**Kick-off: six-axis handling robot arm for machine tending**

Small machine shops that buy from our catalogue want to keep a lathe or a milling machine running through the night. They need a floor-mounted arm that loads blanks and takes out finished parts. We plan for 300 a year. The drives and the stop circuit stay in our existing cabinet.

What it must do:
- Carry 10 kg, gripper included, with the centre of mass up to 100 mm in front of the tool flange and 50 mm off its axis.
- Reach 1,440 mm from the base axis to the wrist centre.
- Swing at least 300° about the base, and bend the wrist at least 110° each way.
- Turn at 150°/s or more on base, shoulder and elbow, and at 240°/s or more on the wrist axes.
- Return to a point within ±0.1 mm.
- Hold its pose when power fails, and still know its position after six months unplugged.
- If the control fails at full speed, base, shoulder and elbow must end their travel on the arm itself.

What it must fit:
- Floor plates with M16 anchors on a 290 mm square.
- Grippers to ISO 9409-1-50-4-M6.
- A 220 V, 4.5 kVA supply.
- A mass of 172 kg, as our floor plates and transport frames are planned for it.

Where it works: coolant mist and chips, so IP54. None of the arm's own cables or hoses may hang outside it, where a workpiece could catch them. Compressed air at 6 bar must reach the elbow for the customer's valves.

Service: a fitter must be able to change the motors of the first four axes without parting the links.

We are a machine builder with a general machine shop. Pieces longer than about 0.8 m don't fit our mill.

The designer's answer:

**What the payload asks of each joint**

The payload's centre lies up to √(195² + 50²) = 201 mm from the wrist centre, as the flange stands 95 mm out. The link masses and their centres are estimates until the pieces are weighed.

| Axis | Worst static load, N m | Rated / peak, N m | Brake at the joint, N m |
|---|---|---|---|
| J2 shoulder | 9.81 × (10×1.44 + 2.3×1.24 + 9×1.09 + 25.7×0.70 + 32×0.32) ≈ 540 | 600 / 1,500 | 10 × 121 = 1,210 |
| J3 elbow | the same masses from J3: ≈ 150 | 245 / 612 | 4 × 107.66 = 431 |
| J4 roll | ≈ 20 | 39 / 98 | 113 |
| J5 bend | 98 × 0.201 + 0.7 ≈ 20 | 24 / 51 | 150 |
| J6 twist | 98 × 0.05 = 4.9 | 11 / 23 | 19 |

J1 turns about a vertical axis and carries no weight as torque. It has 490 N m rated and 1,225 peak. On every axis the reducer sets the limit, not the motor.

**Reach without outside links**

1. **Link lengths.** The shoulder stands 205 mm in front of J1, the upper arm is 635 long, and J4 lies 215 above J3 with 560 to the wrist centre. Stretched out, that is 205 + 635 + √(215² + 560²) = 1,440 mm. With J4 level with J3, the forearm's cables would run straight into the J3 reducer.

2. **A motor at each joint.** A parallel link could keep the J3 motor down in the turret. The motor weighs 3.7 kg, so at the elbow it costs J2 only 3.7 × 9.81 × 0.635 = 23 N m. J3 also travels 225°, and a parallel link reaches its dead centre within 180°.

3. **A one-sided upper arm.** It hangs on the J2 reducer's angular contact bearings. A turret that forks round the arm would need a second bearing in line, just where the harness has to enter. The arm is cranked, so that the forearm comes back to the middle plane.

**Stiff below, light above**

4. **Ductile iron for base, upper arm and, until it is lightened, turret.** Taken as a 96 × 132 mm tube with 8 mm walls, the upper arm has about 8 × 10⁶ mm⁴. Picking up 10 kg then sags the tool by about 0.06 mm through the arm's bending, against 0.14 mm in aluminium.

5. **Aluminium A356 from the elbow on**, where each kilogram loads J2 and J3.

6. **Sand casting for the links.** Welded boxes would need many seams round the cranked, hollow arm, and 300 a year doesn't justify metal dies.

**Fourteen lines through turning joints**

7. **Hollow J1.** Twelve motor cables, an earth wire and the air hose rise through a tube with a 38.1 mm bore. A motor on the axis would block this way, so it stands beside it and drives a 74-tooth gear with a 21-tooth pinion. With the 32.54:1 cycloidal reducer that makes 114.7:1.

8. **J2 and J3.** Both motors lie on their axes and drive cycloidal reducers directly. The harness enters and leaves the arm on the other side, in guide bushes on the same axes.

9. **Free lengths.** The cables bear 360° of twist per metre. Laid at mid-range, J1 asks 165° in 470 mm (351°/m), J2 113° in 315 (359°/m), J3 113° in 565 (200°/m) and J4 190° in 550 (345°/m).

**A slim wrist**

10. **J4.** A hollow strain wave unit leaves a 22 mm way for four cables. Its motor sits off the axis behind a 47:71 spur pair. The pinion is 49 mm across and passes the 50 mm pilot bore, so the motor comes out through an 84 mm hatch.

11. **J5.** The motor is 124 mm long. On the J5 axis it would stick out beside the fork, so it stands 171 mm behind and drives through a 3 mm pitch belt. At peak torque the belt pulls 51 / 80 / 0.0191 = 33 N. A thin bearing on a hollow trunnion supports the far side.

12. **J6.** Its motor rides in the wrist body. The two leads cross J5 as a flat coil, which follows 165° each way, and J5 needs 130°.

13. **Speed.** J4 runs its motor fastest: 392 / 6 × 50 × 71/47 = 4,935 rpm, and the motor allows 5,000.

**When the control fails**

14. Cast lugs meet polyurethane bushes on steel pins at J1, J2 and J3. J1 brings an estimated 450 J, which asks about 120 kN. The 28 mm pin of 42CrMo4 has a plastic modulus of (28³ − 9³)/6 = 3,537 mm³. At 750 N/mm² and a 17 mm lever it carries about 156 kN. J3's energy is far smaller, so its pin is 20 mm.

**Coolant outside, grease inside**

15. Covers and lids seat on 1 mm NBR gaskets, squeezed to 0.8. Rubber bungs close the cable ways into the connector box and the bridge. The turret stays open and drains, as it holds only sealed motors and plugs. O-rings and lip seals keep the grease in the gear rooms.

**How the pieces are made**

- Base, turret, upper arm: cast, stress relieved (the lighter turret gets T6 instead), then machined. The upper arm is 828 mm long, too long for the mill, so a router bores both reducer seats in one set-up with light cuts; a trial casting must show that it holds H7 and 0.1 mm.
- Elbow, nose, forearm, wrist body, cable bridge, five covers: cast with 1.1 to 2° of draft on most walls and 2 to 4.4 mm of stock on most machined faces. The T6 heat treatment goes on the foundry's order.
- Gears: 16MnCr5, hobbed and case-hardened.
- Cable tubes: C45, hardened and ground where the seals run.
- Stop pins, buffer pin and tool flange: turned 42CrMo4. J5 trunnion: turned C45. J4 adapter: turned aluminium 6061.
- Lids, plates, gaskets: laser cut. Cable guard: laser cut and bent. Rubber harness inserts: laser cut and drilled.
- Tube cap, lead spool, lead cup: PA12, printed from powder, without moulds.
- Bought: motors with brakes and absolute encoders, reducers, belt drive, bearing, seals, bushes, clamps, connectors, cell and screws.

**Order of assembly**

1. Fit tube and gear to the J1 reducer and screw it into the turret. Lower the turret onto the base and screw up from below.
2. Fit the J1 motor, then the J2 reducer and motor, and hang the upper arm.
3. Build elbow and nose aside, and screw them to the arm's head.
4. Build forearm and wrist aside, and screw them to the J4 adapter.
5. Draw the harness in from the base, largest plug first, and thread the arm's lids, the cable bridge and the cheek plate onto it on the way. Close the clamps inside the links round its inserts.
6. Screw on the arm's lids, then bridge and cheek plate, and close the clamps on these two. Fit the covers and the cable guard, and set the zeros with a key in the notches; J5 takes a pin. The grease has gone in with the reducers and gears.

**Check against the brief**

The model that follows still lacks the lighter turret. That change holds up its release, as do the checks and open points named below.

- Payload: met on estimated static torque at every joint; the tilting load on the wrist's bearings is to be tested. J2 has only a tenth in hand on estimated masses, so the links must be weighed before release, and acceleration draws on its peak rating.
- Reach, 1,440 mm: met.
- Base swing, 330° against 300°: met. Wrist bend, ±130° against ±110°: met.
- Speed: met by ratio; the slowest are J2 at 174°/s, where 150 is asked, and J5 at 272°/s, where 240 is.
- Repeatability: to be tested.
- Pose held without power: met on brake torque.
- Position memory: met on capacity, 2.4 Ah / 0.3 mA = 8,000 h against 4,380 h.
- End stops: to be tested. A full hit bends the pin slightly and loads its socket and the main bearing heavily. Before release, J2's energy and the stress in socket, lug and bearing have to be worked out.
- Floor and tool patterns: met, with 18 mm holes on a 290 mm square, and four M6 on a 50 mm circle.
- Supply: 220 V fits; 4.5 kVA is to be tested on a real duty, as the motors add up to 5.9 kW. That duty's power must be worked out first, and the control must cap what the axes draw together. The drives and the stop circuit stay in the cabinet; whether its drives suit these motors has to be checked.
- Mass: missed. The estimate is 189 kg, a tenth over 172. The turret must be cast in A356 instead of iron, which saves 5.82 dm³ × (7.1 − 2.7) kg/dm³ = 25.6 kg. Its stop lugs, threads and stiffness have to be worked out anew. That leaves 189 − 25.6 = 163.4 kg, and stronger lugs can use up some of the 8.6 kg in hand, so the changed arm has to be weighed.
- IP54: to be tested.
- Cables inside: met. The J2 motor stands out of the turret's side, and without a guard its encoder cable would run about 50 mm in the open, close under the motor. A trough of 2 mm sheet steel, held to the turret's side by two M5 screws, covers this stretch from below and from both sides. At its open end the encoder's plug stands in front of the cable.
- Air at the elbow: met, by a 6 mm hose between unions for 10 bar, against 6 bar. The customer's own hoses from the elbow to the gripper run outside; three M5 threads in the forearm's side are there to hold them.
- Motor change: met. J1 lifts out of its open well in the turret, J2 slides out of its recess once the cable guard is off, J3 sits under a cover and J4 behind the hatch. Each brake leaves with its motor, and a prop can slip. So the gripper must come off first, and a hoist must lay the arm back, brakes released, until J2 and J3 rest on their end stops: with the upper arm about 80° back and the forearm level above it, the weight presses both joints onto them.
- 300 a year: the processes suit it; capacity is to be tested.

Still open: the wrist axes have no hard stops and rely on software; J4, which could overtwist its cables, and J5 need stops, or the buyer must be asked whether software will do. The twist at J1, J2 and J4 is close to the cables' limit, so the inserts there must move apart or the cables bear more. The cable bridge and the belt cover may keep small shrinkage voids, which the foundry must cure with risers or chills.

design.py (build123d, millimetres) builds the pieces and their assembly, and ends with product, the parts list, where each made piece names the folder of its shop programs. Its other words: bodies: what moves as one, the first standing still; joins: how the copies of a body hold; joints: a tree, each at 0 in the pose drawn; couples: gears, screws, belts and cables; cables: drawn only; order: each copy with the way it comes from, and how far; show: about six seconds of the product at work; stands: false if it is held, hung or bolted down; mounted: what a wall, door or bench holds; yearly: how many are made in a year; spec: the ratings, loads, sizes and flows of such a product; drives: what moves each axis; tools: tool points with their payload; unit: two parts of one bought reducer or screw; tolerances: datums, sizes and fits that matter, by piece. Part 1 of 5:

FILE: design.py
"""Six-axis handling robot arm, 1440 mm reach, 10 kg payload. The robot faces -y; x runs along the shoulder axis."""

import functools
import math
from bisect import bisect
from itertools import accumulate

from build123d import *


# ---- Axes
SHOULDER_HEIGHT = 425
SHOULDER_OFFSET = 205
ARM_LENGTH = 635
ELBOW_OFFSET = 215
FOREARM_LENGTH = 560
WRIST_LENGTH = 95
ARM_LEAN = 11  # backward from upright
FOREARM_PITCH = 29  # above level

# ---- Foundry and fasteners
STOCK, LEAST_STOCK = 3, 2  # on machined faces of castings; at the thin end of a drafted one
DRAFT = 1.5
PRINT = 30  # length of a core print
BEVEL = 1  # cast on rims that the chamfer mill can't go round, as it is left after facing
PITCH = {3: 0.5, 4: 0.7, 5: 0.8, 6: 1, 8: 1.25, 10: 1.5, 12: 1.75}
CLEAR = {3: 3.4, 4: 4.5, 5: 5.5, 6: 6.6, 8: 9, 10: 11}
HEAD = {3: 5.5, 4: 7, 5: 8.5, 6: 10, 8: 13, 10: 16}  # ISO 4762
SINK = {3: 6.5, 4: 8, 5: 10, 6: 11, 8: 15, 10: 18}  # counterbores
KEY = {3: 2.5, 4: 3, 5: 4, 6: 5, 8: 6, 10: 8}  # hexagon sockets
PLAY = 0.03  # of a pilot in its bore, off the pilot
BUTTON = dict(m=5, head=9.5, height=2.75, key=3)  # ISO 7380
SUNK_HEAD = 2.24  # ISO 10642, in threads
DOWEL, CLOCKING = (6, 16), 6.1  # and the hole that takes a dowel beside a pilot
CORD = 2  # of the O-rings
GROOVE = (0.75 * CORD, 1.35 * CORD)  # depth and width
GASKET, SQUEEZED = 1, 0.8
GREASE_PLUG, AIR_UNION = (8, 1), (12, 1.5)  # thread and pitch
GREASE_PORT, PORT_RING = 5, 6  # in a reducer's output face, and the bore of its O-ring
NOTCH, SMALL_NOTCH, NOTCH_DEPTH = (10, 4.5), (5, 2.4), 4  # mastering: at an axis's zero a key enters the notches of both links; width and corner

# ---- End stops of J1 and J2: a polyurethane bush on a steel pin that stands in a socket. They take 450 J with 120 kN, which the pin bears to 160 kN
STOP_PIN = dict(d=28, socket=30, head=36, thick=3, seat=24, thread=12)
STOP_BUSH = (56, 30)

# ---- Harness: diameters of its lines, and their places in the bundle (radius, angle)
LINES = {
    "J1 power": (8, 15.6, 17), "J1 encoder": (5, 14.6, 48), "J2 power": (8, 15.6, -17), "J2 encoder": (5, 14.6, -48),
    "J3 power": (7, 0, 0), "J3 encoder": (5, 9, -68), "J4 power": (5.5, 9, -111), "J4 encoder": (5, 9, -155),
    "J5 power": (5.5, 9, 111), "J5 encoder": (5, 9, 68), "J6 power": (4, 9, 32), "J6 encoder": (4, 9, -32), "earth": (3.5, 9, 0), "air": (6, 9, 158),
}
BUNDLE_SHIFT = -3.5  # centres all fourteen lines in the base
TURRET_LINES = {"J1 power": (5.6, 123), "J1 encoder": (7.1, 40), "J2 power": (5.6, -123), "J2 encoder": (7.1, -40)}
FOREARM_LINES = {"J5 power": (4.5, -135), "J5 encoder": (4.5, -45), "J6 power": (4.5, 45), "J6 encoder": (4.5, 135)}
INSERT, INSERT_SQUEEZE, LINE_SQUEEZE = 12, 1, 0.3  # rubber inserts: thickness, how much larger than their bore, and how much smaller their holes are than the lines
CLAMP = dict(bore=28, length=59, width=30, height=42, screws=40, seat=29)  # DIN 3015, group 4
BASE_CLAMP = dict(bore=38, length=71, width=30, height=58, screws=52, seat=42)  # DIN 3015, group 5
CLAMP_WALL, CLAMP_NUT = 9, 10  # where a clamp is screwed on from outside: the wall under the heads, and the length of its nuts
GUIDE = dict(bore=35, od=39, length=26, flange=47, thick=2)  # plain bushes round the harness at J2 and J3
V_RING, LID_HOLE = dict(bore=38, od=49, body=5, fitted=7), 42  # size 40 A
SPOT_FACE = (12, 0.5)  # bare metal under an earth terminal

# ---- Servo motors: frame, corner to corner, body, brake and encoder lengths, flange, pilot, screw circle, screw, shaft, its length, key,
# end screw (thread, grip, length), plugs
SERVO = {
    110: dict(frame=110, corner=146, body=104, brake=36, encoder=25, flange=12, pilot=95, circle=130, screw=8, shaft=19, length=45, key=6, end=(6, 8, 20), plugs=(20, 16)),
    80: dict(frame=80, corner=104, body=100, brake=36, encoder=24, flange=8, pilot=70, circle=90, screw=5, shaft=19, length=35, key=6, end=(6, 8, 20), plugs=(20, 16)),
    60: dict(frame=60, corner=80, body=72, brake=31, encoder=21, flange=7, pilot=50, circle=70, screw=4, shaft=14, length=28, key=5, plugs=(12, 12)),
    40: dict(frame=40, corner=53, body=50, brake=28, encoder=18, flange=5, pilot=30, circle=46, screw=3, shaft=8, length=16, key=3, end=(3, 3, 10), plugs=()),
}
PILOT_HEIGHT, COLLAR = 3, 5  # the pilot and the shaft's collar stand out of the flange

# ---- Reducers: flange diameter and thickness, spigot diameter and length, screws (circle, count, thread) of case and output, output face behind the seat, its diameter and pilot, input,
# and in the output face the grease port (radius, angle) and the dowel's angle
J1_REDUCER = dict(od=222, flange=18, spigot=182, depth=20, case=(204, 12, 8), face=50, output=168, pilot=90, bolts=(130, 9, 10), sleeve=80, bore=52, top=30, gear=(66, 6, 5), port=(76, 225), pin=20)
J2_REDUCER = dict(od=183, flange=22, spigot=150, depth=22, case=(166, 16, 8), face=44, output=136, pilot=60, bolts=(104, 12, 10), motor=42, servo=110, port=(60, 135), pin=75)
J3_REDUCER = dict(od=133, flange=18, spigot=104, depth=24, case=(119, 16, 6), face=28, output=94, pilot=46, bolts=(72, 9, 8), motor=42, servo=80, port=(39, 60), pin=180)
J4_REDUCER = dict(od=115, flange=9, spigot=90, depth=27.5, case=(102, 12, 4), face=21, output=76, pilot=44, bolts=(57, 12, 4), sleeve=42, bore=29, top=33.5, gear=(35.5, 6, 3))
J5_REDUCER = dict(od=72, flange=10, spigot=56, depth=15, case=(63, 12, 3), face=17, output=48, pilot=20, bolts=(38, 12, 3), sleeve=26, top=11, gear=(19, 4, 3))
J6_REDUCER = dict(od=72, flange=8, spigot=58, depth=6, case=(65, 8, 3), face=23, output=53, pilot=20, bolts=(44, 8, 4), motor=6, servo=40)
SPIGOT, RECESS_DEPTH = 5, 3  # height of a raised pilot, depth of a sunk one
J1_RATIO, J2_RATIO, J3_RATIO, J4_RATIO, J5_RATIO, J6_RATIO = 32.54, 121, 107.66, 50, 80, 50

# ---- Base
FOOT, FOOT_HEIGHT, FOOT_CORNER = 366, 28, 40
FOOT_BEVEL = (4, 64)  # height and angle of the relief under the rim
DRUM_LOW, DRUM_TOP, DRUM_FLAT, BASE_HEIGHT = 175, 165, 165.5, 149
BASE_WALL, DECK_UNDER, DECK_TOP = 9, 80, 92
ANCHOR_SQUARE, ANCHOR_HOLE = 290, 18
LIFTING = (162, 110, 12)  # threads for eye bolts
FLOOR_DOWELS, FLOOR_DRAINS = (110, -162, 8), (40, -170)  # in the floor face
DECK_HOLES, DECK_DRAIN = (236, 4, 30), 6  # drains
PARTITION, BASE_EARTH = 180, (50, 84)  # the face of the wall that keeps the connector box dry, and the earth screw in it
BOX_WIDTH, BOX_END, BOX_HEIGHT, BOX_SLANT = 240, 306, 140, 21
WINDOW = (190, 92)
PANEL, PLATE = (226, 128), 4.76
PANEL_SCREWS = [(x, y) for x in (-104, -35, 35, 104) for y in (-56, 56)]
CONNECTOR = dict(flange=(43, 113, 4), body=(43, 93), insert=(34, 80), cutout=(35, 82), screws=(32, 103), base=28, hood=62)  # size 16B
POWER_AT, SIGNAL_AT = (-70, 0), (0, 0)
AIR_AT, EARTH_AT = (-35, -22), (-35, 24)
DOOR_AT, DOOR, DOOR_OPENING, DOOR_SCREWS = (62, 0), (74, 100), (60, 78), (54, 89)  # it carries cell and board
CELL_AT, BOARD_AT = (0, -29), (0, 17)  # on the door
BOARD, BOARD_HOLES, STANDOFF = (56, 42, 1.6), (48, 34), 10
CELL, CELL_CLIP = (14.5, 50.5), (12, 1.5, 15)  # the clip's width, thickness and the distance of its screw
BASE_CLAMP_AT = 130  # under the deck behind J1
J1_STOP_RADIUS, J1_NOTCH = 200, 120  # and the angle of the notches

# ---- Turret
TURRET_SEAT = 152
SKIRT, SKIRT_TOP, CONE_TOP, CONE_HEIGHT = 168, 205, 120, 260
BARREL, BARREL_FACE, RECESS = 107, -100, 90
SIDE_SLANT, SIDE_DISTANCE = 24, 132  # the slanted side wall, and how far it is from J1
HOOD_BACK, HOOD_WALL = 72, 8
J2_SEAT = -68
J1_GEARS = dict(module=2, pinion=21, wheel=74, low=178, width=18, hub=34, screw=5)
J1_MOTOR_ANGLE, J1_MOTOR_SEAT, GEAR_ROOM_TOP, HOOD_FLOOR = 127, 226, 202, 215
J1_TUBE = dict(od=45, bore=38.1, flange=74, thick=5, length=135, screws=(60, 4, 4))
J1_SEAL, TUBE_RING = (45, 62, 8), 6  # and how far a tube's O-ring lies from its flange
J1_COLLAR, TUBE_CAP = (62, 224), dict(od=70, bore=37.5, socket=6, top=5, skirt=12, wall=2)  # they keep water off the seal
TURRET_CLAMP = (100, 53, 295)  # on the back wall of the hood
SIDE_HOLE = (246, -100, 10)  # height, place along the side wall, diameter
GUARD = dict(sheet=2, bend=2, front=-236, rear=-178, low=333, high=366, end=139)  # trough under the J2 encoder's cable
GUARD_FOOT, GUARD_SCREWS = (293, 144, 190), [(302, 152), (302, 182)]  # on the side wall: lower edge and both ends; height and place along it
WELL, WELL_DRAINS = (-94, 66, 72), [(34, -65), (34, 65)]  # round the J1 motor: inner end, outer end and half width
J1_INLET, J1_VENT = (-10, 194), (58, -24)  # grease: angle and height of the inlet, place of the vent
J2_STOP_RADIUS, LUG_FACE = 150, -108
J1_LUG = (34, 210, 188)  # width, reach, top
LUG_ROOT = 25  # radius with which its flanks run into the skirt
J2_LUG = [(-245, 310, 4), (-268.7, 273, 5), (-235, 259, 6), (-208, 290, 4)]
J2_REAR_LUG = [(-90, 412, 4), (-80, 376, 6), (-34, 376, 6), (-34, 419.3, 6)]
HOOD_RIGHT = [(-148, 204, 10), (52, 204, 10), (60, 420, 12), (36, 424, 12), (0, 443, -22)]
HOOD_LEFT = [(-148, 204, 10), (52, 204, 10), (42, 312, 20), (-44, 408, 10), (-86, 420.6, -8)]
HOOD_ROOM_TOP, HOOD_ROOM_FOOT = [(-48, 398, 14), (-260, 376, 30)], [(-143, 206, 14), (48, 204, 14)]
HOOD_OPENING = [(-16, -72, 14), (99, -72, 14), (144, 30, 14), (-16, 30, 14)]
HOOD_WINDOW, HOOD_DIP = (80, 378, 62), (-16, 446, 108)
BRIDGE_AT, BRIDGE_SEAT = (-110, 300), -106  # y and z of the cable port, and its face
BRIDGE_SCREWS, BRIDGE_DOWELS = (54, 3, 6), (60, 300)
BRIDGE_HOLE, BUNG_SEAT = 34, 11

# ---- Upper arm: along it, left and right side, half depth
ARM_ROWS = [(20, -220, -128, 84), (90, -221, -128, 78), (150, -223, -127, 73), (210, -220, -123, 69), (270, -209, -113, 67), (330, -192, -96, 66),
            (390, -174, -79, 65), (450, -146, -60, 64), (510, -113, -39, 64), (560, -104, -34, 67), (615, -102, -34, 72)]
ARM_WALL = 8
HUB, HUB_IN, HUB_OUT, HUB_WALL, HUB_OPENING = 105, -112, -225, 20, 140
ARM_HEAD, HEAD_IN, HEAD_OUT, HEAD_WALL, HEAD_OPENING = 88, -28, -108, 16, 112
LID = 3.04
HUB_LID, HEAD_LID = (190, (168, 6, 5)), (156, (136, 6, 5))
HUB_LID_SEAT, HEAD_LID_SEAT = -224, -106
STOP_RIB = [(-36, 84, 8), (36, 84, 8), (0, J2_STOP_RADIUS, 31)]  # from the hub to the J2 stop
ARM_CLAMP, ARM_EARTH = (-209, 208), (38, 15)  # the clamp's seat and its place along the arm; radius and angle of the earth screw in the hub
J3_STOP_RADIUS = 112
BUFFER = (30, 22)
BUFFER_PIN = dict(d=20, socket=22, head=24, thick=3, seat=15, thread=9)  # it stands in a socket, like the stop pins

# ---- Cable bridge and cheek
BRIDGE_PLATE, BRIDGE_BACK, SHOULDER_CAP, CAP_RADIUS = -235, -245, -298, 64
CHEEK_DEPTH, CHEEK_PLATE = 66, 6.35
CHEEK_OUTLINE = [(0, 0, 54), (-6, 192, 30), (-56, 192, 30)]
CHEEK_PORT = (-30, 160, 40)
CHEEK_BOLTS = [(-62, 138), (-30, 122), (2, 172), (-30, 198)]
CHEEK_SCREWS = [(-32, -30), (32, -30), (-60, 96), (28, 96), (-69, 205), (7, 205)]
BRIDGE_END, DUCT = 47, 41
SHOULDER_FLANK = (43, 104)  # screws beside and along the bridge
COVER_WALL = 4

# ---- Elbow; y and z from the J3 axis
ELBOW_FRONT, ELBOW_RIGHT, ELBOW_LEFT, ELBOW_TOP, ELBOW_WALL = -86, 104, -117, 297, 7
ELBOW_RIGHT_SIDE = [(-130, 92, 26), (-50, 60, 30), (136, 20, 30), (182, 205, 80), (66, ELBOW_TOP, 100), (-130, ELBOW_TOP, 26)]
ELBOW_LEFT_SIDE = [(-130, 56, 14), (-35, 71, 14), (82, 266, 20), (60, ELBOW_TOP, 30), (-130, ELBOW_TOP, 14)]
ELBOW_BULGE, RIB_DEPTH = [(-2, 110, 10), (102, 250, 24), (58, 288, 20), (-30, 160, 10)], 22  # room for the harness behind J4, beside the arm's way
J3_STOP_RIB = [(-130, 4, 5), (-40, 4, 5), (19, 42, 5), (57, 122, 6), (6, 160, 6), (-84, 104, 6), (-130, 44, 14)]
ARCH = 96
MOTOR_BOX = [(-70, -70, 46), (112, -70, 50), (138, 40, 60), (52, 134, 50), (-70, 104, 24)]
MOTOR_BOX_FACE, MOTOR_COVER_END = 114, 214
MOTOR_COVER_SCREWS = [(-46, -46), (92, -48), (118, 34), (44, 112), (-52, 86)]
COVER_BOSS = (9, 22)  # radius and depth of their bosses under the rim
PAD_RAILS, PAD_HOLES, PAD_TOP = (-22, 52), (-30, 36), 310
AIR_OUTLET = (3, 15, 296)
HATCH_FACE, HATCH, HATCH_OPENING = 162, (104, (94, 4, 4)), 84  # behind the J4 motor
NOSE_FRONT, NOSE_RADIUS, NOSE_WIDTH, NOSE_BOTTOM = -156, 78, 198, -104
NOSE_SCREWS = [(x, z) for x in (-80, 80) for z in (-86, 62)]
NOSE_DOWELS = [(-82, -56), (84, 30)]
NOSE_POCKETS, NOSE_POCKET_DEPTH = [[(-68, -30, 11), (-68, 30, 11)], [(-36, 64, 8), (4, 64, 8)], [(69, 4, 10), (69, 12, 10)], [(-50, -60, 15), (-10, -69, 12)]], 40
J4_GEARS = dict(module=1, pinion=47, wheel=71, low=9, width=9, hub=30, screw=4)
J4_MOTOR_ANGLE, J4_PLATE = -45, 9.53
J4_TUBE = dict(od=28, bore=22.225, flange=46, thick=3, length=100, screws=(37, 4, 3))
J4_SEAL = (28, 40, 7)
J4_GREASE, J4_NOTCH = (12, (22, 81), (42, -101)), 162  # level of the plugs, places of inlet and drain; angle of the notches

# ---- Forearm; z runs along J5
J4_OUTPUT, FLANGE_BACK, FLANGE_FRONT, FLANGE_RADIUS = -158, -170, -184, 78
FOREARM_SCREWS, FOREARM_PILOT = (136, 10, 6), 90
NECK, NECK_COLLAR = 56, 62
FOREARM_HALF, FOREARM_BACK, FOREARM_TOP, FOREARM_BOTTOM, FOREARM_WALL = 49, -250, 48, -52, 6
FORK_GAP, FORK_DEPTH = 76, 86
BELT_COVER_DEPTH, HUMP_LOW, HUMP_HIGH = 25, 15, 45
BELT_PANEL, PANEL_DEPTH = [(0, -568, 25), (0, -450, 25)], 2  # sunk into the belt cover
SIDE_THREADS = [(y, -36) for y in (-470, -399, -328)]  # for the user's hoses
HUMP_RAMP, BELT_RAMP = (-540, -466, -284), (-372, -280)
COVER_SCREWS = [(s * x, y) for x, y in ((41, -322), (41, -452), (30.5, -590.5)) for s in (-1, 1)]
J5_SEAT, J5_PLATE_SEAT, J5_PLATE = -46, -40, (68, 136)
BELT = dict(pitch=3, width=9, teeth=150, small=32, large=40, centres=170.96, middle=-63, face=10, flange=1)
WAVE_WASHER = dict(od=51.5, bore=48, thick=0.3, waves=4, fitted=1.5)
FOREARM_CLAMP, FOREARM_FLOOR = -294, -32
J6_PLUG = dict(d=15, length=28, side=8, joint=-468)  # each half, and where the two meet
LEAD, LEAD_PITCH, LEAD_GRIP = 4, 4.2, 0.3  # the J6 motor's two leads
SPOOL = dict(hub=22, groove=22.8, bore=14, play=0.6)
CUP = dict(radius=34, stretch=12, wall=1.3, height=9.6, width=78, screws=25)
J5_PIN = (41, 5, 6)  # mastering: radius and diameter of the pin's holes, thread of their plug
J5_BEARING, TRUNNION = (40, 52, 7), dict(bore=34, pilot=53, flange=71, thick=4, screws=(61, 4, 3))

# ---- Wrist; it points to -y
WRIST_FACE, WRIST_RADIUS, WRIST_TOP, WRIST_UNDER, WRIST_FLOOR, WRIST_ROOM, J5_BEARING_SEAT = 60, 36, 35, -29, -23.5, 46, 27
LEAD_GROOVE, OUTLET = (18, 29), (14, 12, 2.5)  # width and roof of the way for the J6 motor's leads, and the size of their outlet
# ISO 9409-1-50-4-M6
TOOL_FLANGE = dict(od=63, pilot=31.5, pilot_depth=6, screws=(50, 4, 6), pin=6)

ARM = Location((0, -SHOULDER_OFFSET, SHOULDER_HEIGHT), (-ARM_LEAN, 0, 0))
ELBOW = ARM * Location((0, 0, ARM_LENGTH), (ARM_LEAN - FOREARM_PITCH, 0, 0))
FOREARM = ELBOW * Pos(0, 0, ELBOW_OFFSET)
WRIST = FOREARM * Pos(0, -FOREARM_LENGTH, 0)


# ======== Outlines and bodies

X, Y, Z = Vector(1, 0, 0), Vector(0, 1, 0), Vector(0, 0, 1)


def polar(radius, degrees, about=(0, 0)):
    return about[0] + radius * math.cos(math.radians(degrees)), about[1] + radius * math.sin(math.radians(degrees))


def ring(circle, count, start=0.0, about=(0, 0)):
    return [polar(circle / 2, start + 360 * k / count, about) for k in range(count)]


def corners(points):
    """The circles that round a polygon's corners (u, v, radius), anticlockwise; hollow corners get a negative radius."""
    circles = []
    for before, here, after in zip(points[-1:] + points[:-1], points, points[1:] + points[:1]):
        a, b = ((Vector(*p[:2]) - Vector(*here[:2])).normalized() for p in (before, after))
        centre = Vector(*here[:2]) + (a + b).normalized() * (here[2] / math.sin(math.radians(a.get_angle(b)) / 2))
        circles.append((centre.X, centre.Y, math.copysign(here[2], b.cross(a).Z)))
    return circles


def box_corners(u0, v0, u1, v1, radius):
    return corners([(u0, v0, radius), (u1, v0, radius), (u1, v1, radius), (u0, v1, radius)])


def oblong(size, radius, at=(0, 0)):
    return box_corners(at[0] - size[0] / 2, at[1] - size[1] / 2, at[0] + size[0] / 2, at[1] + size[1] / 2, radius)


def tangents(circles):
    """For each circle, the points where a taut line round them all arrives and leaves, and the one midway between."""
    ways = [math.degrees(math.atan2(b[1] - a[1], b[0] - a[0]) - math.acos((a[2] - b[2]) / math.dist(a[:2], b[:2]))) for a, b in zip(circles, circles[1:] + circles[:1])]
    sweeps = [(w - v) % 360 if c[2] >= 0 else -((v - w) % 360) for c, v, w in zip(circles, ways[-1:] + ways[:-1], ways)]
    return [[polar(c[2], w - s * k, c) for k in (1, 0.5, 0)] for c, w, s in zip(circles, ways, sweeps)]


def inset(circles, by, least=2):
    return [(u, v, r - by if r < 0 else max(r - by, least)) for u, v, r in circles]


def outline(circles, plane=Plane.XY):
    """The face inside a taut line round circles (u, v, radius)."""
    arcs = tangents(circles)
    edges = [Edge.make_three_point_arc(*arc) for arc, c in zip(arcs, circles) if c[2]]
    edges += [Edge.make_line(a[2], b[0]) for a, b in zip(arcs, arcs[1:] + arcs[:1]) if math.dist(a[2], b[0]) > 1e-5]
    return plane * Face(Wire(edges))


def prism(circles, plane, height, draft=DRAFT, edge=0):
    """The outline raised from its plane with draft, its far edge rounded."""
    way = plane.z_dir * math.copysign(1, height)
    with BuildPart() as raised:
        extrude(outline(circles, plane), amount=abs(height), dir=way) if not draft else add(taper(circles, plane, height, draft))
        if edge:
            fillet(max(raised.faces(), key=lambda f: f.center().dot(way)).edges(), edge)
    return raised.part


def taper(circles, plane, height, draft):
    face = outline(circles, plane)
    face = face if face.normal_at().dot(plane.z_dir) * height > 0 else -face
    return Solid.extrude_taper(face, face.normal_at() * abs(height), draft)


def turned(points, plane=Plane.XY):
    """A body of revolution about the plane's z, from (radius, z) or (radius, z, corner radius), anticlockwise."""
    section = outline(corners([(*p, 0)[:3] for p in points]), Plane.XZ)
    return plane * Solid.revolve(section, 360, Axis.Z)


def rod(d, low, high, plane=Plane.XY, at=(0, 0)):
    return Solid.make_cylinder(d / 2, abs(high - low), Plane(plane.from_local_coords((*at, min(low, high))), plane.x_dir, plane.z_dir))


def stepped(start, outside, inside=(), edge=0.5):
    """The half section of a turned piece, from steps (diameter, z at which it ends); its outer corners are chamfered."""
    chains = [[(d / 2, z) for (d, end), begin in zip(steps, [start, *(end for _, end in steps)]) for z in (begin, end)] for steps in (outside, inside or [(0, outside[-1][1])])]
    points, cut = [Vector(p) for p in chains[0] + chains[1][::-1]], []
    for before, here, after in zip(points[-1:] + points[:-1], points, points[1:] + points[:1]):
        a, b = before - here, after - here
        size = min(edge, 0.4 * a.length, 0.4 * b.length)
        cut += [here + a.normalized() * size, here + b.normalized() * size] if here.X > 0 and b.cross(a).Z > 0 else [here]
    return [(round(p.X, 3), round(p.Y, 3)) for p in cut]


def grid(u, v, about=(0, 0)):
    return [(about[0] + i * u / 2, about[1] + j * v / 2) for i, j in ((1, 1), (-1, 1), (-1, -1), (1, -1))]


def block(u, v, radius, low, high, at=(0, 0), edge=0, draft=0):
    return prism(oblong((u, v), radius, at), Plane.XY.offset(low), high - low, draft, edge)


def hexagon(across, low, high):
    return prism([(*p, 0) for p in ring(across / math.cos(math.pi / 6), 6)], Plane.XY.offset(low), high - low, 0)


def blended(a, b, radius):
    """Two bodies as one, with a fillet where they meet."""
    whole = a + b
    return whole.fillet(radius, new_edges(a, b, combined=whole))


def section(x, y0, y1, half, n, slope):
    """A full oval across X at x, y0 to y1 wide and 2 x half high, whose halves lean in by slope."""
    y, wide, edges = (y0 + y1) / 2, (y1 - y0) / 2, []
    for high in (half, -half):
        lean = slope * half
        turns = [k * math.pi / 400 for k in range(401)]
        rise = [abs(math.sin(t)) ** (2 / n) if 0 < k < 400 else 0 for k, t in enumerate(turns)]
        fine = [Vector(x, y + (wide - lean * r) * math.copysign(abs(math.cos(t)) ** (2 / n), math.cos(t)), high * r) for t, r in zip(turns, rise)]
        run = [0, *accumulate((b - a).length for a, b in zip(fine, fine[1:]))]
        spots = [(bisect(run, s := run[-1] * k / 12) - 1, s) for k in range(1, 12)]
        points = [fine[0], *(fine[i] + (fine[i + 1] - fine[i]) * ((s - run[i]) / (run[i + 1] - run[i])) for i, s in spots), fine[-1]]
        ways = [Vector(0, -lean, way * high).normalized() * (run[-1] / 12) for way in (1, -1)]
        edges.append(Edge.make_spline(points, ways, parameters=list(range(13)), scale=False))
    return Wire(edges)


# ======== Machined features

SIDES = {}  # piece -> side -> Side; the programs are written from these


def tap_drill(m, pitch):
    return round(m - pitch + 0.01, 1)


class Side:
    """One machined side of a piece, seen along the spindle. Each feature is cut from the open BuildPart, and its sizes are kept."""

    def __init__(self, piece, name, plane, zero):
        self.name, self.plane, self.zero, self.features = name, plane, zero, []
        SIDES.setdefault(piece, {})[name] = self

    def cut(self, kind, what, tools, **sizes):
        self.features.append(dict(kind=kind, what=what, **sizes))
        add([self.plane * tool for tool in tools], mode=Mode.SUBTRACT, clean=False)

    def skim(self, what, z=0, within=(-900, -900, 900, 900), stock=STOCK, across=False):
        """Faces off all that stands above z."""
        u0, v0, u1, v1 = within
        self.cut("skim", what, [Solid.make_box(u1 - u0, v1 - v0, stock + 2, Plane((u0, v0, z)))], z=z, within=within, stock=stock, across=across)

    def bore(self, what, d, top, floor, points=((0, 0),), cored=0, lead=0, fit=False, cast=False, milled=False, plunged=False):
        """A round pocket. cored: the opening that is there already; cast: wall and floor are cast with their stock."""
        mouth = [(d / 2, top - lead), (d / 2 + lead, top), (d / 2 + lead, top + 0.5), (0, top + 0.5)] if lead else [(d / 2, top + 0.5), (0, top + 0.5)]
        tool = turned([(0, floor), (d / 2, floor), *mouth])
        self.cut("bore", what, [Pos(*p) * tool for p in points], d=d, top=top, floor=floor, points=points, cored=cored, lead=lead, fit=fit, cast=cast, milled=milled, plunged=plunged)

    def break_edges(self, what, z=0, rim=True, mouths=False, wells=False):
        """The square edges of the faces at z: round their rim, and at the mouths of their holes; or where wells open in the cast skin. The break is too small to draw."""
        self.features.append(dict(kind="edges", what=what, z=z, rim=rim, mouths=mouths, wells=wells))

    def back_face(self, what, d, z):
        """Faces the far side of a flange, from its rim in to d."""
        self.cut("back face", what, [rod(2 * d, z - 2 * STOCK, z) - rod(d, z - 2 * STOCK, z)], d=d, z=z)

    def pocket(self, what, size, radius, top, floor, at=(0, 0), turn=0):
        tool = prism(oblong(size, radius), Plane.XY.offset(floor), top + 0.5 - floor, 0)
        self.cut("pocket", what, [Location((*at, 0), turn) * tool], size=size, radius=radius, top=top, floor=floor, at=at, turn=turn)

    def notch(self, radius, degrees, length, top, size=NOTCH, about=(0, 0)):
        self.pocket("mastering notch", (length, size[0]), size[1], top, top - NOTCH_DEPTH, polar(radius, degrees, about), degrees)

    def holes(self, what, points, d, top, floor, reamed=False, blind=False, sink=0):
        tip = 0.3 * d * blind
        mouth = [(d / 2, top - (sink - d) / 2), (sink / 2, top), (sink / 2, top + 0.5)] if sink else [(d / 2, top + 0.5)]
        tool = turned([(0, floor - tip), (d / 2, floor), *mouth, (0, top + 0.5)])
        self.cut("holes", what, [Pos(*p) * tool for p in points], points=points, d=d, top=top, floor=floor, reamed=reamed, blind=blind, sink=sink)

    def earth(self, at, top, depth=7, through=False):
        self.bore("spot face of the earth terminal", SPOT_FACE[0], top, top - SPOT_FACE[1], [at])
        self.threads("earth thread", [at], 4, top - SPOT_FACE[1], depth, through)

    def grease_way(self, what, length, at=(0, 0)):
        self.holes(f"way of the {what}", [at], tap_drill(*GREASE_PLUG), 1, -length, blind=True)
        self.threads(what, [at], GREASE_PLUG[0], 1, 12, pitch=GREASE_PLUG[1])

    def dowels(self, points, floor, blind=False):
        """A reamed hole for the first of two dowels, and for the second a slot that points to it."""
        (u0, v0), (u1, v1) = points
        self.holes("dowel hole", points[:1], DOWEL[0], 0, floor, True, blind)
        self.pocket("dowel slot", (DOWEL[0] + 2, DOWEL[0] + PLAY), 2.9, 0, floor, points[1], round(math.degrees(math.atan2(v1 - v0, u1 - u0)), 2))

    def threads(self, what, points, m, top, depth, through=False, pitch=None):
        pitch = pitch or PITCH[m]
        end, core = top - depth, tap_drill(m, pitch) / 2
        drilled = end - 3 * pitch
        bottom = [(0, end), (m / 2, end)] if through else [(0, drilled - 0.6 * core), (core, drilled), (core, end), (m / 2, end)]
        tool = turned([*bottom, (m / 2, top + 0.5), (0, top + 0.5)])
        self.cut("threads", what, [Pos(*p) * tool for p in points], points=points, m=m, pitch=pitch, top=top, floor=end, drilled=drilled, through=through)


def facing(origin, out, along):
    return Plane(origin, along, out)


def casting(skin, cores):
    with BuildPart() as raw:
        add(skin)
        for core in cores:
            add(core, mode=Mode.SUBTRACT)
    return raw.part


def outlet(seat, unit, rim, below):
    """Where the grease leaves a link: on its rim, below the seat of a reducer's output."""
    way = seat.from_local_coords((*polar(1, -unit["port"][1]), 0)) - seat.origin
    return facing(seat.origin + way * rim - seat.z_dir * below, way, seat.z_dir)


def output_seat(piece, name, seat, unit, plug, side, at=(0, 0), z=0):
    """The dowel's hole in the seat, and the way on which grease that has gone through the reducer comes out at the plug. at, z: where the seat lies on its side."""
    (radius, angle), mouth = unit["port"], seat.to_local_coords(plug.origin)
    side.bore("seat of the O-ring", PORT_RING + 2 * CORD, z, z - GROOVE[0], [polar(radius, -angle, at)], milled=True)
    face = Side(piece, f"jig, {name} seat", seat, "")
    face.holes("dowel hole", [polar(unit["bolts"][0] / 2, -unit["pin"])], DOWEL[0], 0, -DOWEL[1] / 2 - 1, reamed=True, blind=True)
    face.holes("grease port", [polar(radius, -angle)], GREASE_PORT, -GROOVE[0], mouth.Z, blind=True)
    Side(piece, f"jig, {name} outlet", plug, "").grease_way("grease outlet", math.hypot(mouth.X, mouth.Y) - radius + 1)


def stop_socket(side, at, top, pin=STOP_PIN, name="stop pin"):
    side.bore(f"socket of the {name}", pin["d"], top, top - pin["socket"], [at], lead=0.5, fit=True)


# ======== Base

J1_SEAT = TURRET_SEAT - J1_REDUCER["face"]
PANEL_PLANE = facing((0, BOX_END - 70 * math.tan(math.radians(BOX_SLANT)), 70), (0, *polar(1, BOX_SLANT)), -X)
DRUM_FLATS, FLATS_PLANE = box_corners(-DRUM_FLAT, -DRUM_FLAT, DRUM_FLAT, DRUM_FLAT, 10), Plane.XY.rotated((0, 0, 45))  # they make room for the anchors
J1_FACE = facing((0, 0, J1_SEAT), Z, Y)
J1_OUTLET = outlet(J1_FACE, J1_REDUCER, 164, J1_SEAT - (DECK_UNDER + DECK_TOP) / 2)
BASE_RUN = DECK_UNDER - BASE_CLAMP["height"] / 2  # height of the harness
PARTITION_PLANE = facing((0, PARTITION, 0), Y, -X)
STOP_BOSS = STOP_PIN["socket"] + STOP_PIN["thread"]


@functools.cache
def base_skin():
    parting, foot = Plane.XY.offset(FOOT_BEVEL[0]), oblong((FOOT, FOOT), FOOT_CORNER)
    with BuildPart() as drum:
        add(turned([(0, 10), (DRUM_LOW + 1.5, 10), (DRUM_TOP, BASE_HEIGHT - BEVEL), (DRUM_TOP - BEVEL - STOCK, BASE_HEIGHT + STOCK), (0, BASE_HEIGHT + STOCK)]))
        add(prism(DRUM_FLATS, FLATS_PLANE, 200, 1.1), mode=Mode.INTERSECT)
    plan = box_corners(-BOX_WIDTH / 2, 60, BOX_WIDTH / 2, BOX_END + 1, 14)
    with BuildPart() as skin:
        add(blended(blended(prism(foot, parting, FOOT_HEIGHT - FOOT_BEVEL[0], edge=3), drum.part, 4), prism(plan, parting, BOX_HEIGHT - FOOT_BEVEL[0], edge=8), 4))
        add([prism(foot, parting, -FOOT_BEVEL[0] - STOCK, FOOT_BEVEL[1]), prism(plan, parting, -FOOT_BEVEL[0] - STOCK)])
        split(bisect_by=PANEL_PLANE.offset(STOCK), keep=Keep.BOTTOM)
        add(prism([(0, J1_STOP_RADIUS - 50, 32), (0, J1_STOP_RADIUS, 32)], Plane.XY.offset(BOX_HEIGHT - 10), BASE_HEIGHT + STOCK - BOX_HEIGHT + 10, 4))  # pad of the J1 stop
    return skin.part


@functools.cache
def base_cores():
    inside, seat, hole = DRUM_TOP - BASE_WALL, J1_REDUCER["output"] / 2 + 3, J1_REDUCER["pilot"] / 2 - STOCK
    with BuildPart() as tunnel:
        add(prism(box_corners(BASE_WALL - BOX_WIDTH / 2, 60, BOX_WIDTH / 2 - BASE_WALL, BOX_END + 40, 14), Plane.XY.offset(BASE_WALL), BOX_HEIGHT - 2 * BASE_WALL, edge=8))
        split(bisect_by=PANEL_PLANE.offset(-16), keep=Keep.BOTTOM)
        add([rod(2 * DRUM_LOW - 1, 0, 200), block(132, 2 * PARTITION, 8, 0, 200)], mode=Mode.SUBTRACT)  # the partition
        add(prism([(0, J1_STOP_RADIUS - 50, 30), (0, J1_STOP_RADIUS, 30)], Plane.XY.offset(BASE_HEIGHT), -STOP_BOSS, 4), mode=Mode.SUBTRACT)
        add(prism(oblong(WINDOW, 12), PANEL_PLANE.offset(-20), 20 + STOCK + PRINT, 0))
    with BuildPart() as core:
        add(turned([(0, -STOCK - PRINT), (inside + 6, -STOCK - PRINT), (inside + 11, -STOCK), (inside + 5, DECK_UNDER, 10), (hole, DECK_UNDER), (hole, J1_SEAT + STOCK), (seat, J1_SEAT + STOCK),
                    (seat + 8, DECK_TOP, 4), (inside + 3, DECK_TOP, 10), (inside, BASE_HEIGHT + STOCK), (inside - 2, BASE_HEIGHT + STOCK + PRINT), (0, BASE_HEIGHT + STOCK + PRINT)]))
        add(prism(inset(DRUM_FLATS, BASE_WALL), FLATS_PLANE.offset(-50), 300, 0.5), mode=Mode.INTERSECT)
        add(rod(18, -96, 0, J1_OUTLET), mode=Mode.SUBTRACT)  # rib round the grease way
        add([tunnel.part, rod(BASE_CLAMP["bore"] - 2 * STOCK, -30, 5, PARTITION_PLANE, (0, BASE_RUN))])
    return [core.part]


def clamp_screws(place, clamp=CLAMP):
    return [tuple((place * Pos(0, way * clamp["screws"] / 2)).position)[:2] for way in (1, -1)]


def clamp_boss(plane):
    """The flat on an inside wall that a clamp stands on."""
    return prism(oblong((CLAMP["width"] + 6, CLAMP["length"] + 6), 8), plane, -CLAMP_WALL, 0)


def clamp_holes(piece, plane):
    """For the countersunk screws that hold it from outside; their heads lie just under the cast skin."""
    outside, skin = Side(piece, "jig, clamp", facing(plane.offset(-CLAMP_WALL).origin, -plane.z_dir, plane.x_dir), ""), 2.5
    outside.holes("screw holes", clamp_screws(Pos()), CLEAR[6], skin, -CLAMP_WALL - 0.5, sink=round(SUNK_HEAD * 6 + 2 * skin + 0.1, 1))


UNDER_DECK = facing((0, BASE_CLAMP_AT, DECK_UNDER), -Z, Y)
ANCHORS = grid(ANCHOR_SQUARE, ANCHOR_SQUARE)
LIFTING_THREADS = grid(2 * LIFTING[0], 2 * LIFTING[1])


@functools.cache
def make_base():
    circle, count, m = J1_REDUCER["bolts"]
    with BuildPart() as base:
        add(casting(base_skin(), base_cores()))
        jig = Side("base", "jig", Plane.XY, "")
        jig.threads("lifting threads", LIFTING_THREADS, LIFTING[2], FOOT_HEIGHT, FOOT_HEIGHT + STOCK + 0.5, through=True)
        jig.holes("anchor holes", ANCHORS, ANCHOR_HOLE, FOOT_HEIGHT, -STOCK - 1)
        jig.break_edges("feet", FOOT_HEIGHT, rim=False, mouths=True)
        jig.holes("drains", ring(*DECK_HOLES), DECK_DRAIN, DECK_TOP, DECK_UNDER - 1)
        Side("base", "jig, deck", UNDER_DECK, "").threads("clamp threads", clamp_screws(Pos(), BASE_CLAMP), 6, 0, DECK_TOP - DECK_UNDER + 0.5, through=True)
        under = Side("base", "underside", facing((0, 0, 0), -Z, Y), "J1 axis on the floor face")
        under.skim("floor face")
        under.break_edges("floor face")
        under.holes("dowel holes", [(FLOOR_DOWELS[1], way * FLOOR_DOWELS[0]) for way in (1, -1)], FLOOR_DOWELS[2], 0, -14, reamed=True, blind=True)
        for way in (1, -1):
            under.pocket("drain", (44, 18), 8.5, 0, -3, (FLOOR_DRAINS[1], way * FLOOR_DRAINS[0]))
        under.bore("seats of the carrier screws", SINK[m] + 2, -DECK_UNDER + 1, -DECK_UNDER - 2, ring(circle, count))
        top = Side("base", "top", J1_FACE, "J1 axis on the reducer seat")
        top.skim("rim", BASE_HEIGHT - J1_SEAT)
        top.break_edges("rim and the stop's pad", BASE_HEIGHT - J1_SEAT)
        top.bore("reducer seat", J1_REDUCER["output"] + 14, STOCK, 0, cored=J1_REDUCER["pilot"] - 2 * STOCK)
        top.bore("pilot bore", J1_REDUCER["pilot"], 0, DECK_UNDER - J1_SEAT - 1, cored=J1_REDUCER["pilot"] - 2 * STOCK, lead=1, fit=True)
        top.holes("carrier screw holes", ring(circle, count), CLEAR[m], 0, DECK_UNDER - J1_SEAT)
        stop_socket(top, (J1_STOP_RADIUS, 0), BASE_HEIGHT - J1_SEAT)
        top.threads("thread of the stop pin", [(J1_STOP_RADIUS, 0)], 8, BASE_HEIGHT - J1_SEAT - STOP_PIN["socket"], STOP_PIN["thread"] + 0.5, through=True)
        top.notch(DRUM_TOP - BASE_WALL / 2, J1_NOTCH - 90, 24, BASE_HEIGHT - J1_SEAT)
        output_seat("base", "J1", J1_FACE, J1_REDUCER, J1_OUTLET, top)
        partition = Side("base", "partition", PARTITION_PLANE, "on the partition, level with the floor face")
        partition.bore("seat of the bung", BASE_CLAMP["bore"], 0, -22, [(0, BASE_RUN)], plunged=True)
        partition.earth((-BASE_EARTH[0], BASE_EARTH[1]), 0)
        rear = Side("base", "connector face", PANEL_PLANE, "middle of the window, on the face")
        rear.skim("connector face")
        rear.break_edges("connector face")
        rear.threads("panel threads", PANEL_SCREWS, 5, 0, 9)
    return base.part


# ======== Turret

J2 = (-SHOULDER_OFFSET, SHOULDER_HEIGHT)
J1_CENTRES = J1_GEARS["module"] * (J1_GEARS["pinion"] + J1_GEARS["wheel"]) / 2
J1_MOTOR_AT = polar(J1_CENTRES, J1_MOTOR_ANGLE)
J1_MOTOR_PLANE = Plane((*J1_MOTOR_AT, J1_MOTOR_SEAT), (*polar(1, J1_MOTOR_ANGLE), 0), Z)
J2_MOTOR_SEAT = J2_SEAT + J2_REDUCER["motor"]
SIDE_WALL = facing((*polar(SIDE_DISTANCE, -SIDE_SLANT), 0), (*polar(1, -SIDE_SLANT), 0), Z)
J2_AXIS = Plane((0, *J2), Y, X)
INLET_PLANE = facing((*polar(SKIRT, J1_INLET[0]), J1_INLET[1]), (*polar(1, J1_INLET[0]), 0), Z)
J2_PLUGS = ring(SERVO[110]["frame"] + 22, 2, 90)
TURRET_CLAMP_PLANE = facing(TURRET_CLAMP, -Y, Z)


def hood(profile):
    return [*profile, (*J2, BARREL + 2.5)]


def j1_motor_pad():
    return prism(oblong((SERVO[110]["frame"] + 3,) * 2, 16), J1_MOTOR_PLANE.offset(STOCK), -20, 0)


@functools.cache
def turret_skin():
    low = TURRET_SEAT - LEAST_STOCK
    with BuildPart() as right:
        add(prism(hood(HOOD_RIGHT), Plane.YZ, 190))
        split(bisect_by=SIDE_WALL, keep=Keep.BOTTOM)
        fillet(max(right.faces().filter_by(GeomType.PLANE), key=lambda f: f.normal_at().dot(SIDE_WALL.z_dir)).edges(), 3)
    width, reach, top = J1_LUG
    half = prism(box_corners(-reach, low, -SKIRT + 20, top, 8), Plane.YZ, width)
    flank = prism(box_corners(width / 2, -2 * reach, reach, -SKIRT + 6, LUG_ROOT), Plane.XY, SKIRT_TOP, 0)
    with BuildPart() as lug:
        add(half)
        add(flank, mode=Mode.SUBTRACT)
        fillet(lug.edges(Select.NEW).filter_by(lambda e: e.center().X < width - 1), 4)
        mirror(about=Plane.YZ)
    with BuildPart() as skin:
        add(turned([(0, low), (SKIRT - BEVEL - LEAST_STOCK, low), (SKIRT, TURRET_SEAT + BEVEL), (SKIRT, SKIRT_TOP, 10), (CONE_TOP, CONE_HEIGHT, 14), (0, CONE_HEIGHT)]))
        add([right.part, prism(hood(HOOD_LEFT), Plane.YZ, BARREL_FACE, edge=4), j1_motor_pad()])
        add(lug.part)  # J1 stop lug
        add([prism(corners(J2_LUG), Plane.YZ.offset(BARREL_FACE + 30), LUG_FACE - BARREL_FACE - 30, edge=2), prism(corners(J2_REAR_LUG), Plane.YZ.offset(BARREL_FACE + 5), LUG_FACE - BARREL_FACE - 5, edge=2)])  # J2 stop lugs
        add(turned([(0, 0), (DUCT + 2, 0), (DUCT + 1, 19), (0, 19)], facing((BRIDGE_SEAT - STOCK + 19, *BRIDGE_AT), -X, Y)))  # seat of the cable bridge
    return skin.part


@functools.cache
def turret_cores():
    low, servo, spigot = TURRET_SEAT - STOCK, SERVO[110], J1_REDUCER["spigot"] / 2 - STOCK
    with BuildPart() as right:
        add(prism(inset([*HOOD_ROOM_FOOT, (55, 408, 16), HOOD_RIGHT[-1], (*J2, BARREL)], HOOD_WALL, 6), Plane.YZ.offset(HOOD_WALL), 190))
        split(bisect_by=SIDE_WALL.offset(-HOOD_WALL), keep=Keep.BOTTOM)
    with BuildPart() as room:
        add([right.part, prism(inset([*HOOD_ROOM_FOOT, HOOD_LEFT[2], *HOOD_ROOM_TOP], HOOD_WALL, 6), Plane.YZ.offset(HOOD_WALL), BARREL_FACE, edge=4)])
        add(turned([(0, HOOD_FLOOR), (SKIRT - 22, HOOD_FLOOR, 4), (CONE_TOP - 4, CONE_HEIGHT - HOOD_WALL, 8), (0, CONE_HEIGHT - HOOD_WALL)]))
        split(bisect_by=Plane.XY.offset(HOOD_FLOOR))
        add([rod(2 * BARREL - 12, -100, 200, J2_AXIS), rod(2 * BARREL, -100, J2_MOTOR_SEAT - 10, J2_AXIS)], mode=Mode.SUBTRACT)  # the barrel's wall
        add(prism(box_corners(WELL[0], -WELL[2], WELL[1], WELL[2], 22), J1_MOTOR_PLANE.offset(HOOD_FLOOR - J1_MOTOR_SEAT), 234, 0))
        add([j1_motor_pad(), rod(J1_COLLAR[0], HOOD_FLOOR, J1_COLLAR[1]), clamp_boss(TURRET_CLAMP_PLANE)], mode=Mode.SUBTRACT)
        add(prism(corners(HOOD_OPENING), Plane.XY.offset(340), 170, 0))
        add(rod(HOOD_DIP[2], 60, 200, Plane.YZ, HOOD_DIP[:2]))
        add(rod(HOOD_WINDOW[2], 40, HOOD_BACK + PRINT, facing((HOOD_WINDOW[0], 0, HOOD_WINDOW[1]), Y, X)))
        add(rod(BRIDGE_HOLE, BRIDGE_SEAT - PRINT, -80, Plane.YZ, BRIDGE_AT))
        # the J2 reducer's room, the motor's recess, and the notch for its plugs
        rim, floor = J2_REDUCER["od"] / 2 + 1.5 - STOCK, J2_SEAT + J2_REDUCER["depth"] + 1 - STOCK
        add(turned([(0, BARREL_FACE - PRINT), (rim, BARREL_FACE - PRINT), (rim, J2_SEAT - STOCK), (J2_REDUCER["spigot"] / 2 - STOCK, J2_SEAT - STOCK), (J2_REDUCER["spigot"] / 2 - STOCK, floor),
                    (servo["pilot"] / 2 - STOCK, floor), (servo["pilot"] / 2 - STOCK, J2_MOTOR_SEAT + STOCK), (RECESS, J2_MOTOR_SEAT + STOCK, 8), (RECESS, 130), (0, 130)], J2_AXIS))
        add(rod(46, J2_MOTOR_SEAT + 14, 130, J2_AXIS, (0, -RECESS + 2)))
        # the J1 reducer's room and the gears'
        add(turned([(0, low - PRINT), (spigot, low - PRINT), (spigot, TURRET_SEAT + 19), (82, TURRET_SEAT + 19), (82, GEAR_ROOM_TOP, 4), (26, GEAR_ROOM_TOP), (26, J1_COLLAR[1] + 5), (0, J1_COLLAR[1] + 5)]))
        add(turned([(0, -50), (28, -50, 3), (28, -14), (servo["pilot"] / 2 - STOCK, -14, 3), (servo["pilot"] / 2 - STOCK, 10), (0, 10)], J1_MOTOR_PLANE))
    with BuildPart() as groove:  # lightens the skirt
        add(turned([(114, low - PRINT), (SKIRT - HOOD_WALL, low - PRINT), (SKIRT - HOOD_WALL, GEAR_ROOM_TOP, 8), (92, GEAR_ROOM_TOP, 6), (92, 183, 6), (114, 175, 6)]))
        add([rod(72, low, GEAR_ROOM_TOP + 1, at=J1_MOTOR_AT), rod(22, -80, 0, INLET_PLANE), block(J1_LUG[0], SKIRT, 2, low, GEAR_ROOM_TOP + 1, (0, -SKIRT / 2))], mode=Mode.SUBTRACT)
    return [room.part, groove.part]


def servo_screws(frame, turn=0, about=(0, 0)):
    return ring(SERVO[frame]["circle"], 4, 45 + turn, about)


J1_CASE_TURN = J1_MOTOR_ANGLE + 15  # no screw lies under the pinion

@functools.cache
def make_turret():
    servo, one, two = SERVO[110], J1_REDUCER, J2_REDUCER
    with BuildPart() as turret:
        add(casting(turret_skin(), turret_cores()))
        under = Side("turret", "underside", facing((0, 0, TURRET_SEAT), -Z, Y), "J1 axis on the reducer seat")
        under.skim("reducer seat", within=(-SKIRT - 70, -900, 900, 900))
        under.bore("reducer bore", one["spigot"], 0, -one["depth"] - 1, cored=164, lead=1, fit=True, cast=True)
        under.bore("seal bore", J1_SEAL[1], TURRET_SEAT - GEAR_ROOM_TOP, TURRET_SEAT - GEAR_ROOM_TOP - J1_SEAL[2], cored=52, lead=0.8, fit=True)
        under.threads("case threads", ring(*one["case"][:2], 90 - J1_CASE_TURN), one["case"][2], 0, 14)
        under.threads("grease vent", [J1_VENT[::-1]], GREASE_PLUG[0], TURRET_SEAT - GEAR_ROOM_TOP, HOOD_FLOOR - GEAR_ROOM_TOP + 0.5, True, GREASE_PLUG[1])
        under.notch(SKIRT - HOOD_WALL / 2, 90 - J1_NOTCH, 24, 0)
        clamp_holes("turret", TURRET_CLAMP_PLANE)
        side = Side("turret", "side wall", SIDE_WALL, "")
        side.holes("hole", [SIDE_HOLE[:2]], SIDE_HOLE[2], 0, -HOOD_WALL - 0.5)
        side.threads("guard threads", GUARD_SCREWS, 5, 0, HOOD_WALL + 0.5, through=True)
        Side("turret", "drains", J1_MOTOR_PLANE, "").holes("drains", WELL_DRAINS, 6, HOOD_FLOOR - J1_MOTOR_SEAT, GEAR_ROOM_TOP - J1_MOTOR_SEAT - 2)
        inlet = Side("turret", "grease inlet", INLET_PLANE, "")
        inlet.holes("grease way", [(0, 0)], tap_drill(*GREASE_PLUG), 0, 80 - SKIRT)
        inlet.threads("grease inlet", [(0, 0)], GREASE_PLUG[0], 0, 12, pitch=GREASE_PLUG[1])
        top = Side("turret", "J1 motor seat", facing(J1_MOTOR_PLANE.origin, Z, Y), "motor axis on its seat")
        top.bore("pilot bore", servo["pilot"], STOCK, -12, cored=servo["pilot"] - 2 * STOCK, fit=True)
        top.pocket("motor seat", (116, 116), 16, STOCK, 0, turn=J1_MOTOR_ANGLE - 90)
        top.break_edges("motor seat")
        top.threads("motor threads", servo_screws(110, J1_MOTOR_ANGLE - 90), servo["screw"], 0, 15)
        left = Side("turret", "J2 reducer side", facing((J2_SEAT, *J2), -X, Z), "J2 axis on the reducer seat")
        mouth, floor, wall = J2_SEAT - BARREL_FACE, -two["depth"] - 1, -two["motor"]
        port = (BRIDGE_AT[1] - J2[1], BRIDGE_AT[0] - J2[0])
        left.bore("room of the case", two["od"] + 3, mouth, 0, cored=two["spigot"] - 2 * STOCK, lead=1, cast=True)
        left.bore("reducer bore", two["spigot"], 0, floor, cored=servo["pilot"] - 2 * STOCK, lead=1, fit=True, cast=True)
        left.bore("motor pilot", servo["pilot"], floor, wall - STOCK - 1, cored=servo["pilot"] - 2 * STOCK, fit=True)
        left.bore("bridge seat", 2 * DUCT + 6, J2_SEAT - BRIDGE_SEAT + STOCK, J2_SEAT - BRIDGE_SEAT, [port], cored=BRIDGE_HOLE)
        left.break_edges("bridge seat", J2_SEAT - BRIDGE_SEAT)
        left.bore("seat of the bung", BASE_CLAMP["bore"], J2_SEAT - BRIDGE_SEAT, J2_SEAT - BRIDGE_SEAT - BUNG_SEAT, [port], cored=BRIDGE_HOLE)
        left.holes("dowel holes", [polar(BRIDGE_SCREWS[0] / 2, a, port) for a in BRIDGE_DOWELS], DOWEL[0], J2_SEAT - BRIDGE_SEAT, J2_SEAT - BRIDGE_SEAT - 9, reamed=True, blind=True)
        left.notch(BARREL - 7, -90, 30, mouth)
        left.threads("case threads", ring(*two["case"][:2]), two["case"][2], 0, 15)
        left.threads("grease ports", J2_PLUGS, GREASE_PLUG[0], floor, floor - wall + STOCK + 0.5, True, GREASE_PLUG[1])
        left.threads("bridge threads", ring(*BRIDGE_SCREWS[:2], 0, port), BRIDGE_SCREWS[2], J2_SEAT - BRIDGE_SEAT, 17, through=True)
        right = Side("turret", "J2 motor side", facing((J2_MOTOR_SEAT, *J2), X, Y), "J2 axis on the motor seat")
        right.bore("motor seat", servo["corner"] + 4, STOCK, 0, cored=servo["pilot"] - 2 * STOCK)
        right.threads("motor threads", servo_screws(110), servo["screw"], 0, 10.5)  # blind, as grease lies behind
    return turret.part


# ======== Cable guard: one bent sheet, drawn where it stands on the turret

@functools.cache
def make_cable_guard():
    """Its foot lies on the side wall, below the notch for the J2 motor's plugs."""
    t, r, low, high, end = (GUARD[size] for size in ("sheet", "bend", "low", "high", "end"))
    front, rear, (foot, start, stop) = GUARD["front"], GUARD["rear"], GUARD_FOOT
    trough = [(front, low, r + t), (rear, low, r + t), (rear, high + 1, 0), (rear - t, high + 1, 0), (rear - t, low + t, r), (front + t, low + t, r), (front + t, high + 1, 0), (front, high + 1, 0)]
    angle = [(0, foot, 0), (t, foot, 0), (t, low, r), (r + t + 4, low, 0), (r + t + 4, low + t, 0), (0, low + t, r + t)]
    with BuildPart() as guard:
        add(prism(corners(trough), Plane.YZ, end, 0))
        add(prism(box_corners(-10, low - 20, end, high, 8), Plane.XZ.offset(-rear - 10), rear - front + 20, 0), mode=Mode.INTERSECT)
        split(bisect_by=SIDE_WALL.offset(r + t + 1), keep=Keep.TOP)  # the sides start beyond the bend of the foot
        add(prism(corners(angle), facing(SIDE_WALL.from_local_coords((0, start, 0)), SIDE_WALL.y_dir, SIDE_WALL.z_dir), stop - start, 0))
        add([rod(CLEAR[5], 0, t, SIDE_WALL, p) for p in GUARD_SCREWS], mode=Mode.SUBTRACT)
    return guard.part


# ======== Upper arm; J2 at the origin, J3 above it

ALONG_ARM = Plane((0, 0, 0), Z, Y)
J3_AXIS = Plane((0, 0, ARM_LENGTH), Y, X)


def arm_loft(wall=0):
    sections = []
    for k, (s, left, right, half) in enumerate(ARM_ROWS):
        before, after = ARM_ROWS[max(k - 1, 0)], ARM_ROWS[min(k + 1, len(ARM_ROWS) - 1)]
        side = wall * math.hypot(1, (after[1] - before[1]) / (after[0] - before[0]))
        sections.append(ALONG_ARM * section(s, left + side, right - side, half - wall, 3.6, math.tan(math.radians(DRAFT))))
    return Solid.make_loft(sections)


def arm_eye(radius, inner, outer, seat, lid, plane):
    """A hub with a raised seat for the reducer and one for its lid."""
    return turned([(0, outer - STOCK), (lid / 2, outer - STOCK), (lid / 2 + 1, outer + 1), (radius, outer + 4, 7), (radius, inner - 2, 5), (seat / 2 + 2, inner - 2), (seat / 2, inner + STOCK), (0, inner + STOCK)], plane)


def arm_room(radius, inner, outer, wall, opening, pilot, plane):
    return turned([(0, outer - PRINT), (opening / 2, outer - PRINT), (opening / 2, outer + 11), (radius - 9, outer + 11, 6), (radius - 9, inner - wall - 2, 6), (pilot / 2 - STOCK, inner - wall - 2),
                   (pilot / 2 - STOCK, inner + PRINT), (0, inner + PRINT)], plane)


J2_STOP_PLANE, J3_STOP_PLANE = facing((HUB_IN, 0, J2_STOP_RADIUS), X, Y), facing((HEAD_IN, 0, ARM_LENGTH - J3_STOP_RADIUS), X, Y)
J2_FACE, J3_FACE = facing((HUB_IN, 0, 0), X, Z), facing((HEAD_IN, 0, ARM_LENGTH), X, Z)
J2_OUTLET, J3_OUTLET = outlet(J2_FACE, J2_REDUCER, HUB, 11), outlet(J3_FACE, J3_REDUCER, ARM_HEAD, 9)
ARM_CLAMP_PLANE = facing((ARM_CLAMP[0], 0, ARM_CLAMP[1]), X, Z)
BUFFER_BOSS = BUFFER_PIN["socket"] + BUFFER_PIN["thread"]


@functools.cache
def arm_skin():
    skin = blended(arm_loft(), arm_eye(HUB, HUB_IN, HUB_OUT, J2_REDUCER["output"] + 2, HUB_LID[0], Plane.YZ), 10)
    skin = blended(skin, arm_eye(ARM_HEAD, HEAD_IN, HEAD_OUT, J3_REDUCER["output"] + 2, HEAD_LID[0], J3_AXIS), 10)
    skin = blended(skin, turned([(0, -30), (22, -30), (17, STOCK), (0, STOCK)], J3_STOP_PLANE), 4)  # boss of the J3 buffer
    return skin + prism(inset(STOP_RIB, -6), Plane.YZ.offset(HUB_IN - 30), 28, 12, 2) + turned([(0, -4), (29, -4), (28, STOCK), (0, STOCK)], J2_STOP_PLANE)


@functools.cache
def arm_cores():
    with BuildPart() as core:
        add(arm_loft(ARM_WALL))
        add([turned([(0, -BUFFER_BOSS), (18, -BUFFER_BOSS, 6), (23, 0), (0, 0)], J3_STOP_PLANE), turned([(0, -STOP_BOSS), (24, -STOP_BOSS, 6), (30, 0), (0, 0)], J2_STOP_PLANE), clamp_boss(ARM_CLAMP_PLANE)], mode=Mode.SUBTRACT)
        add([rod(2 * HUB - 30, HUB_IN - HUB_WALL - 2, 0, Plane.YZ), rod(2 * HUB - 24, HUB_OUT - 1, HUB_OUT + 11, Plane.YZ)], mode=Mode.SUBTRACT)
        add([rod(2 * ARM_HEAD - 30, HEAD_IN - HEAD_WALL - 2, 0, J3_AXIS), rod(2 * ARM_HEAD - 24, HEAD_OUT - 1, HEAD_OUT + 11, J3_AXIS)], mode=Mode.SUBTRACT)
        add(arm_room(HUB, HUB_IN, HUB_OUT, HUB_WALL, HUB_OPENING, J2_REDUCER["pilot"], Plane.YZ))
        add(arm_room(ARM_HEAD, HEAD_IN, HEAD_OUT, HEAD_WALL, HEAD_OPENING, J3_REDUCER["pilot"], J3_AXIS))
    return [core.part]


ARM_EYES = [("hub", 0, HUB_IN, HUB_LID_SEAT, HUB_WALL, HUB_OPENING, HUB_LID, J2_REDUCER), ("head", ARM_LENGTH, HEAD_IN, HEAD_LID_SEAT, HEAD_WALL, HEAD_OPENING, HEAD_LID, J3_REDUCER)]
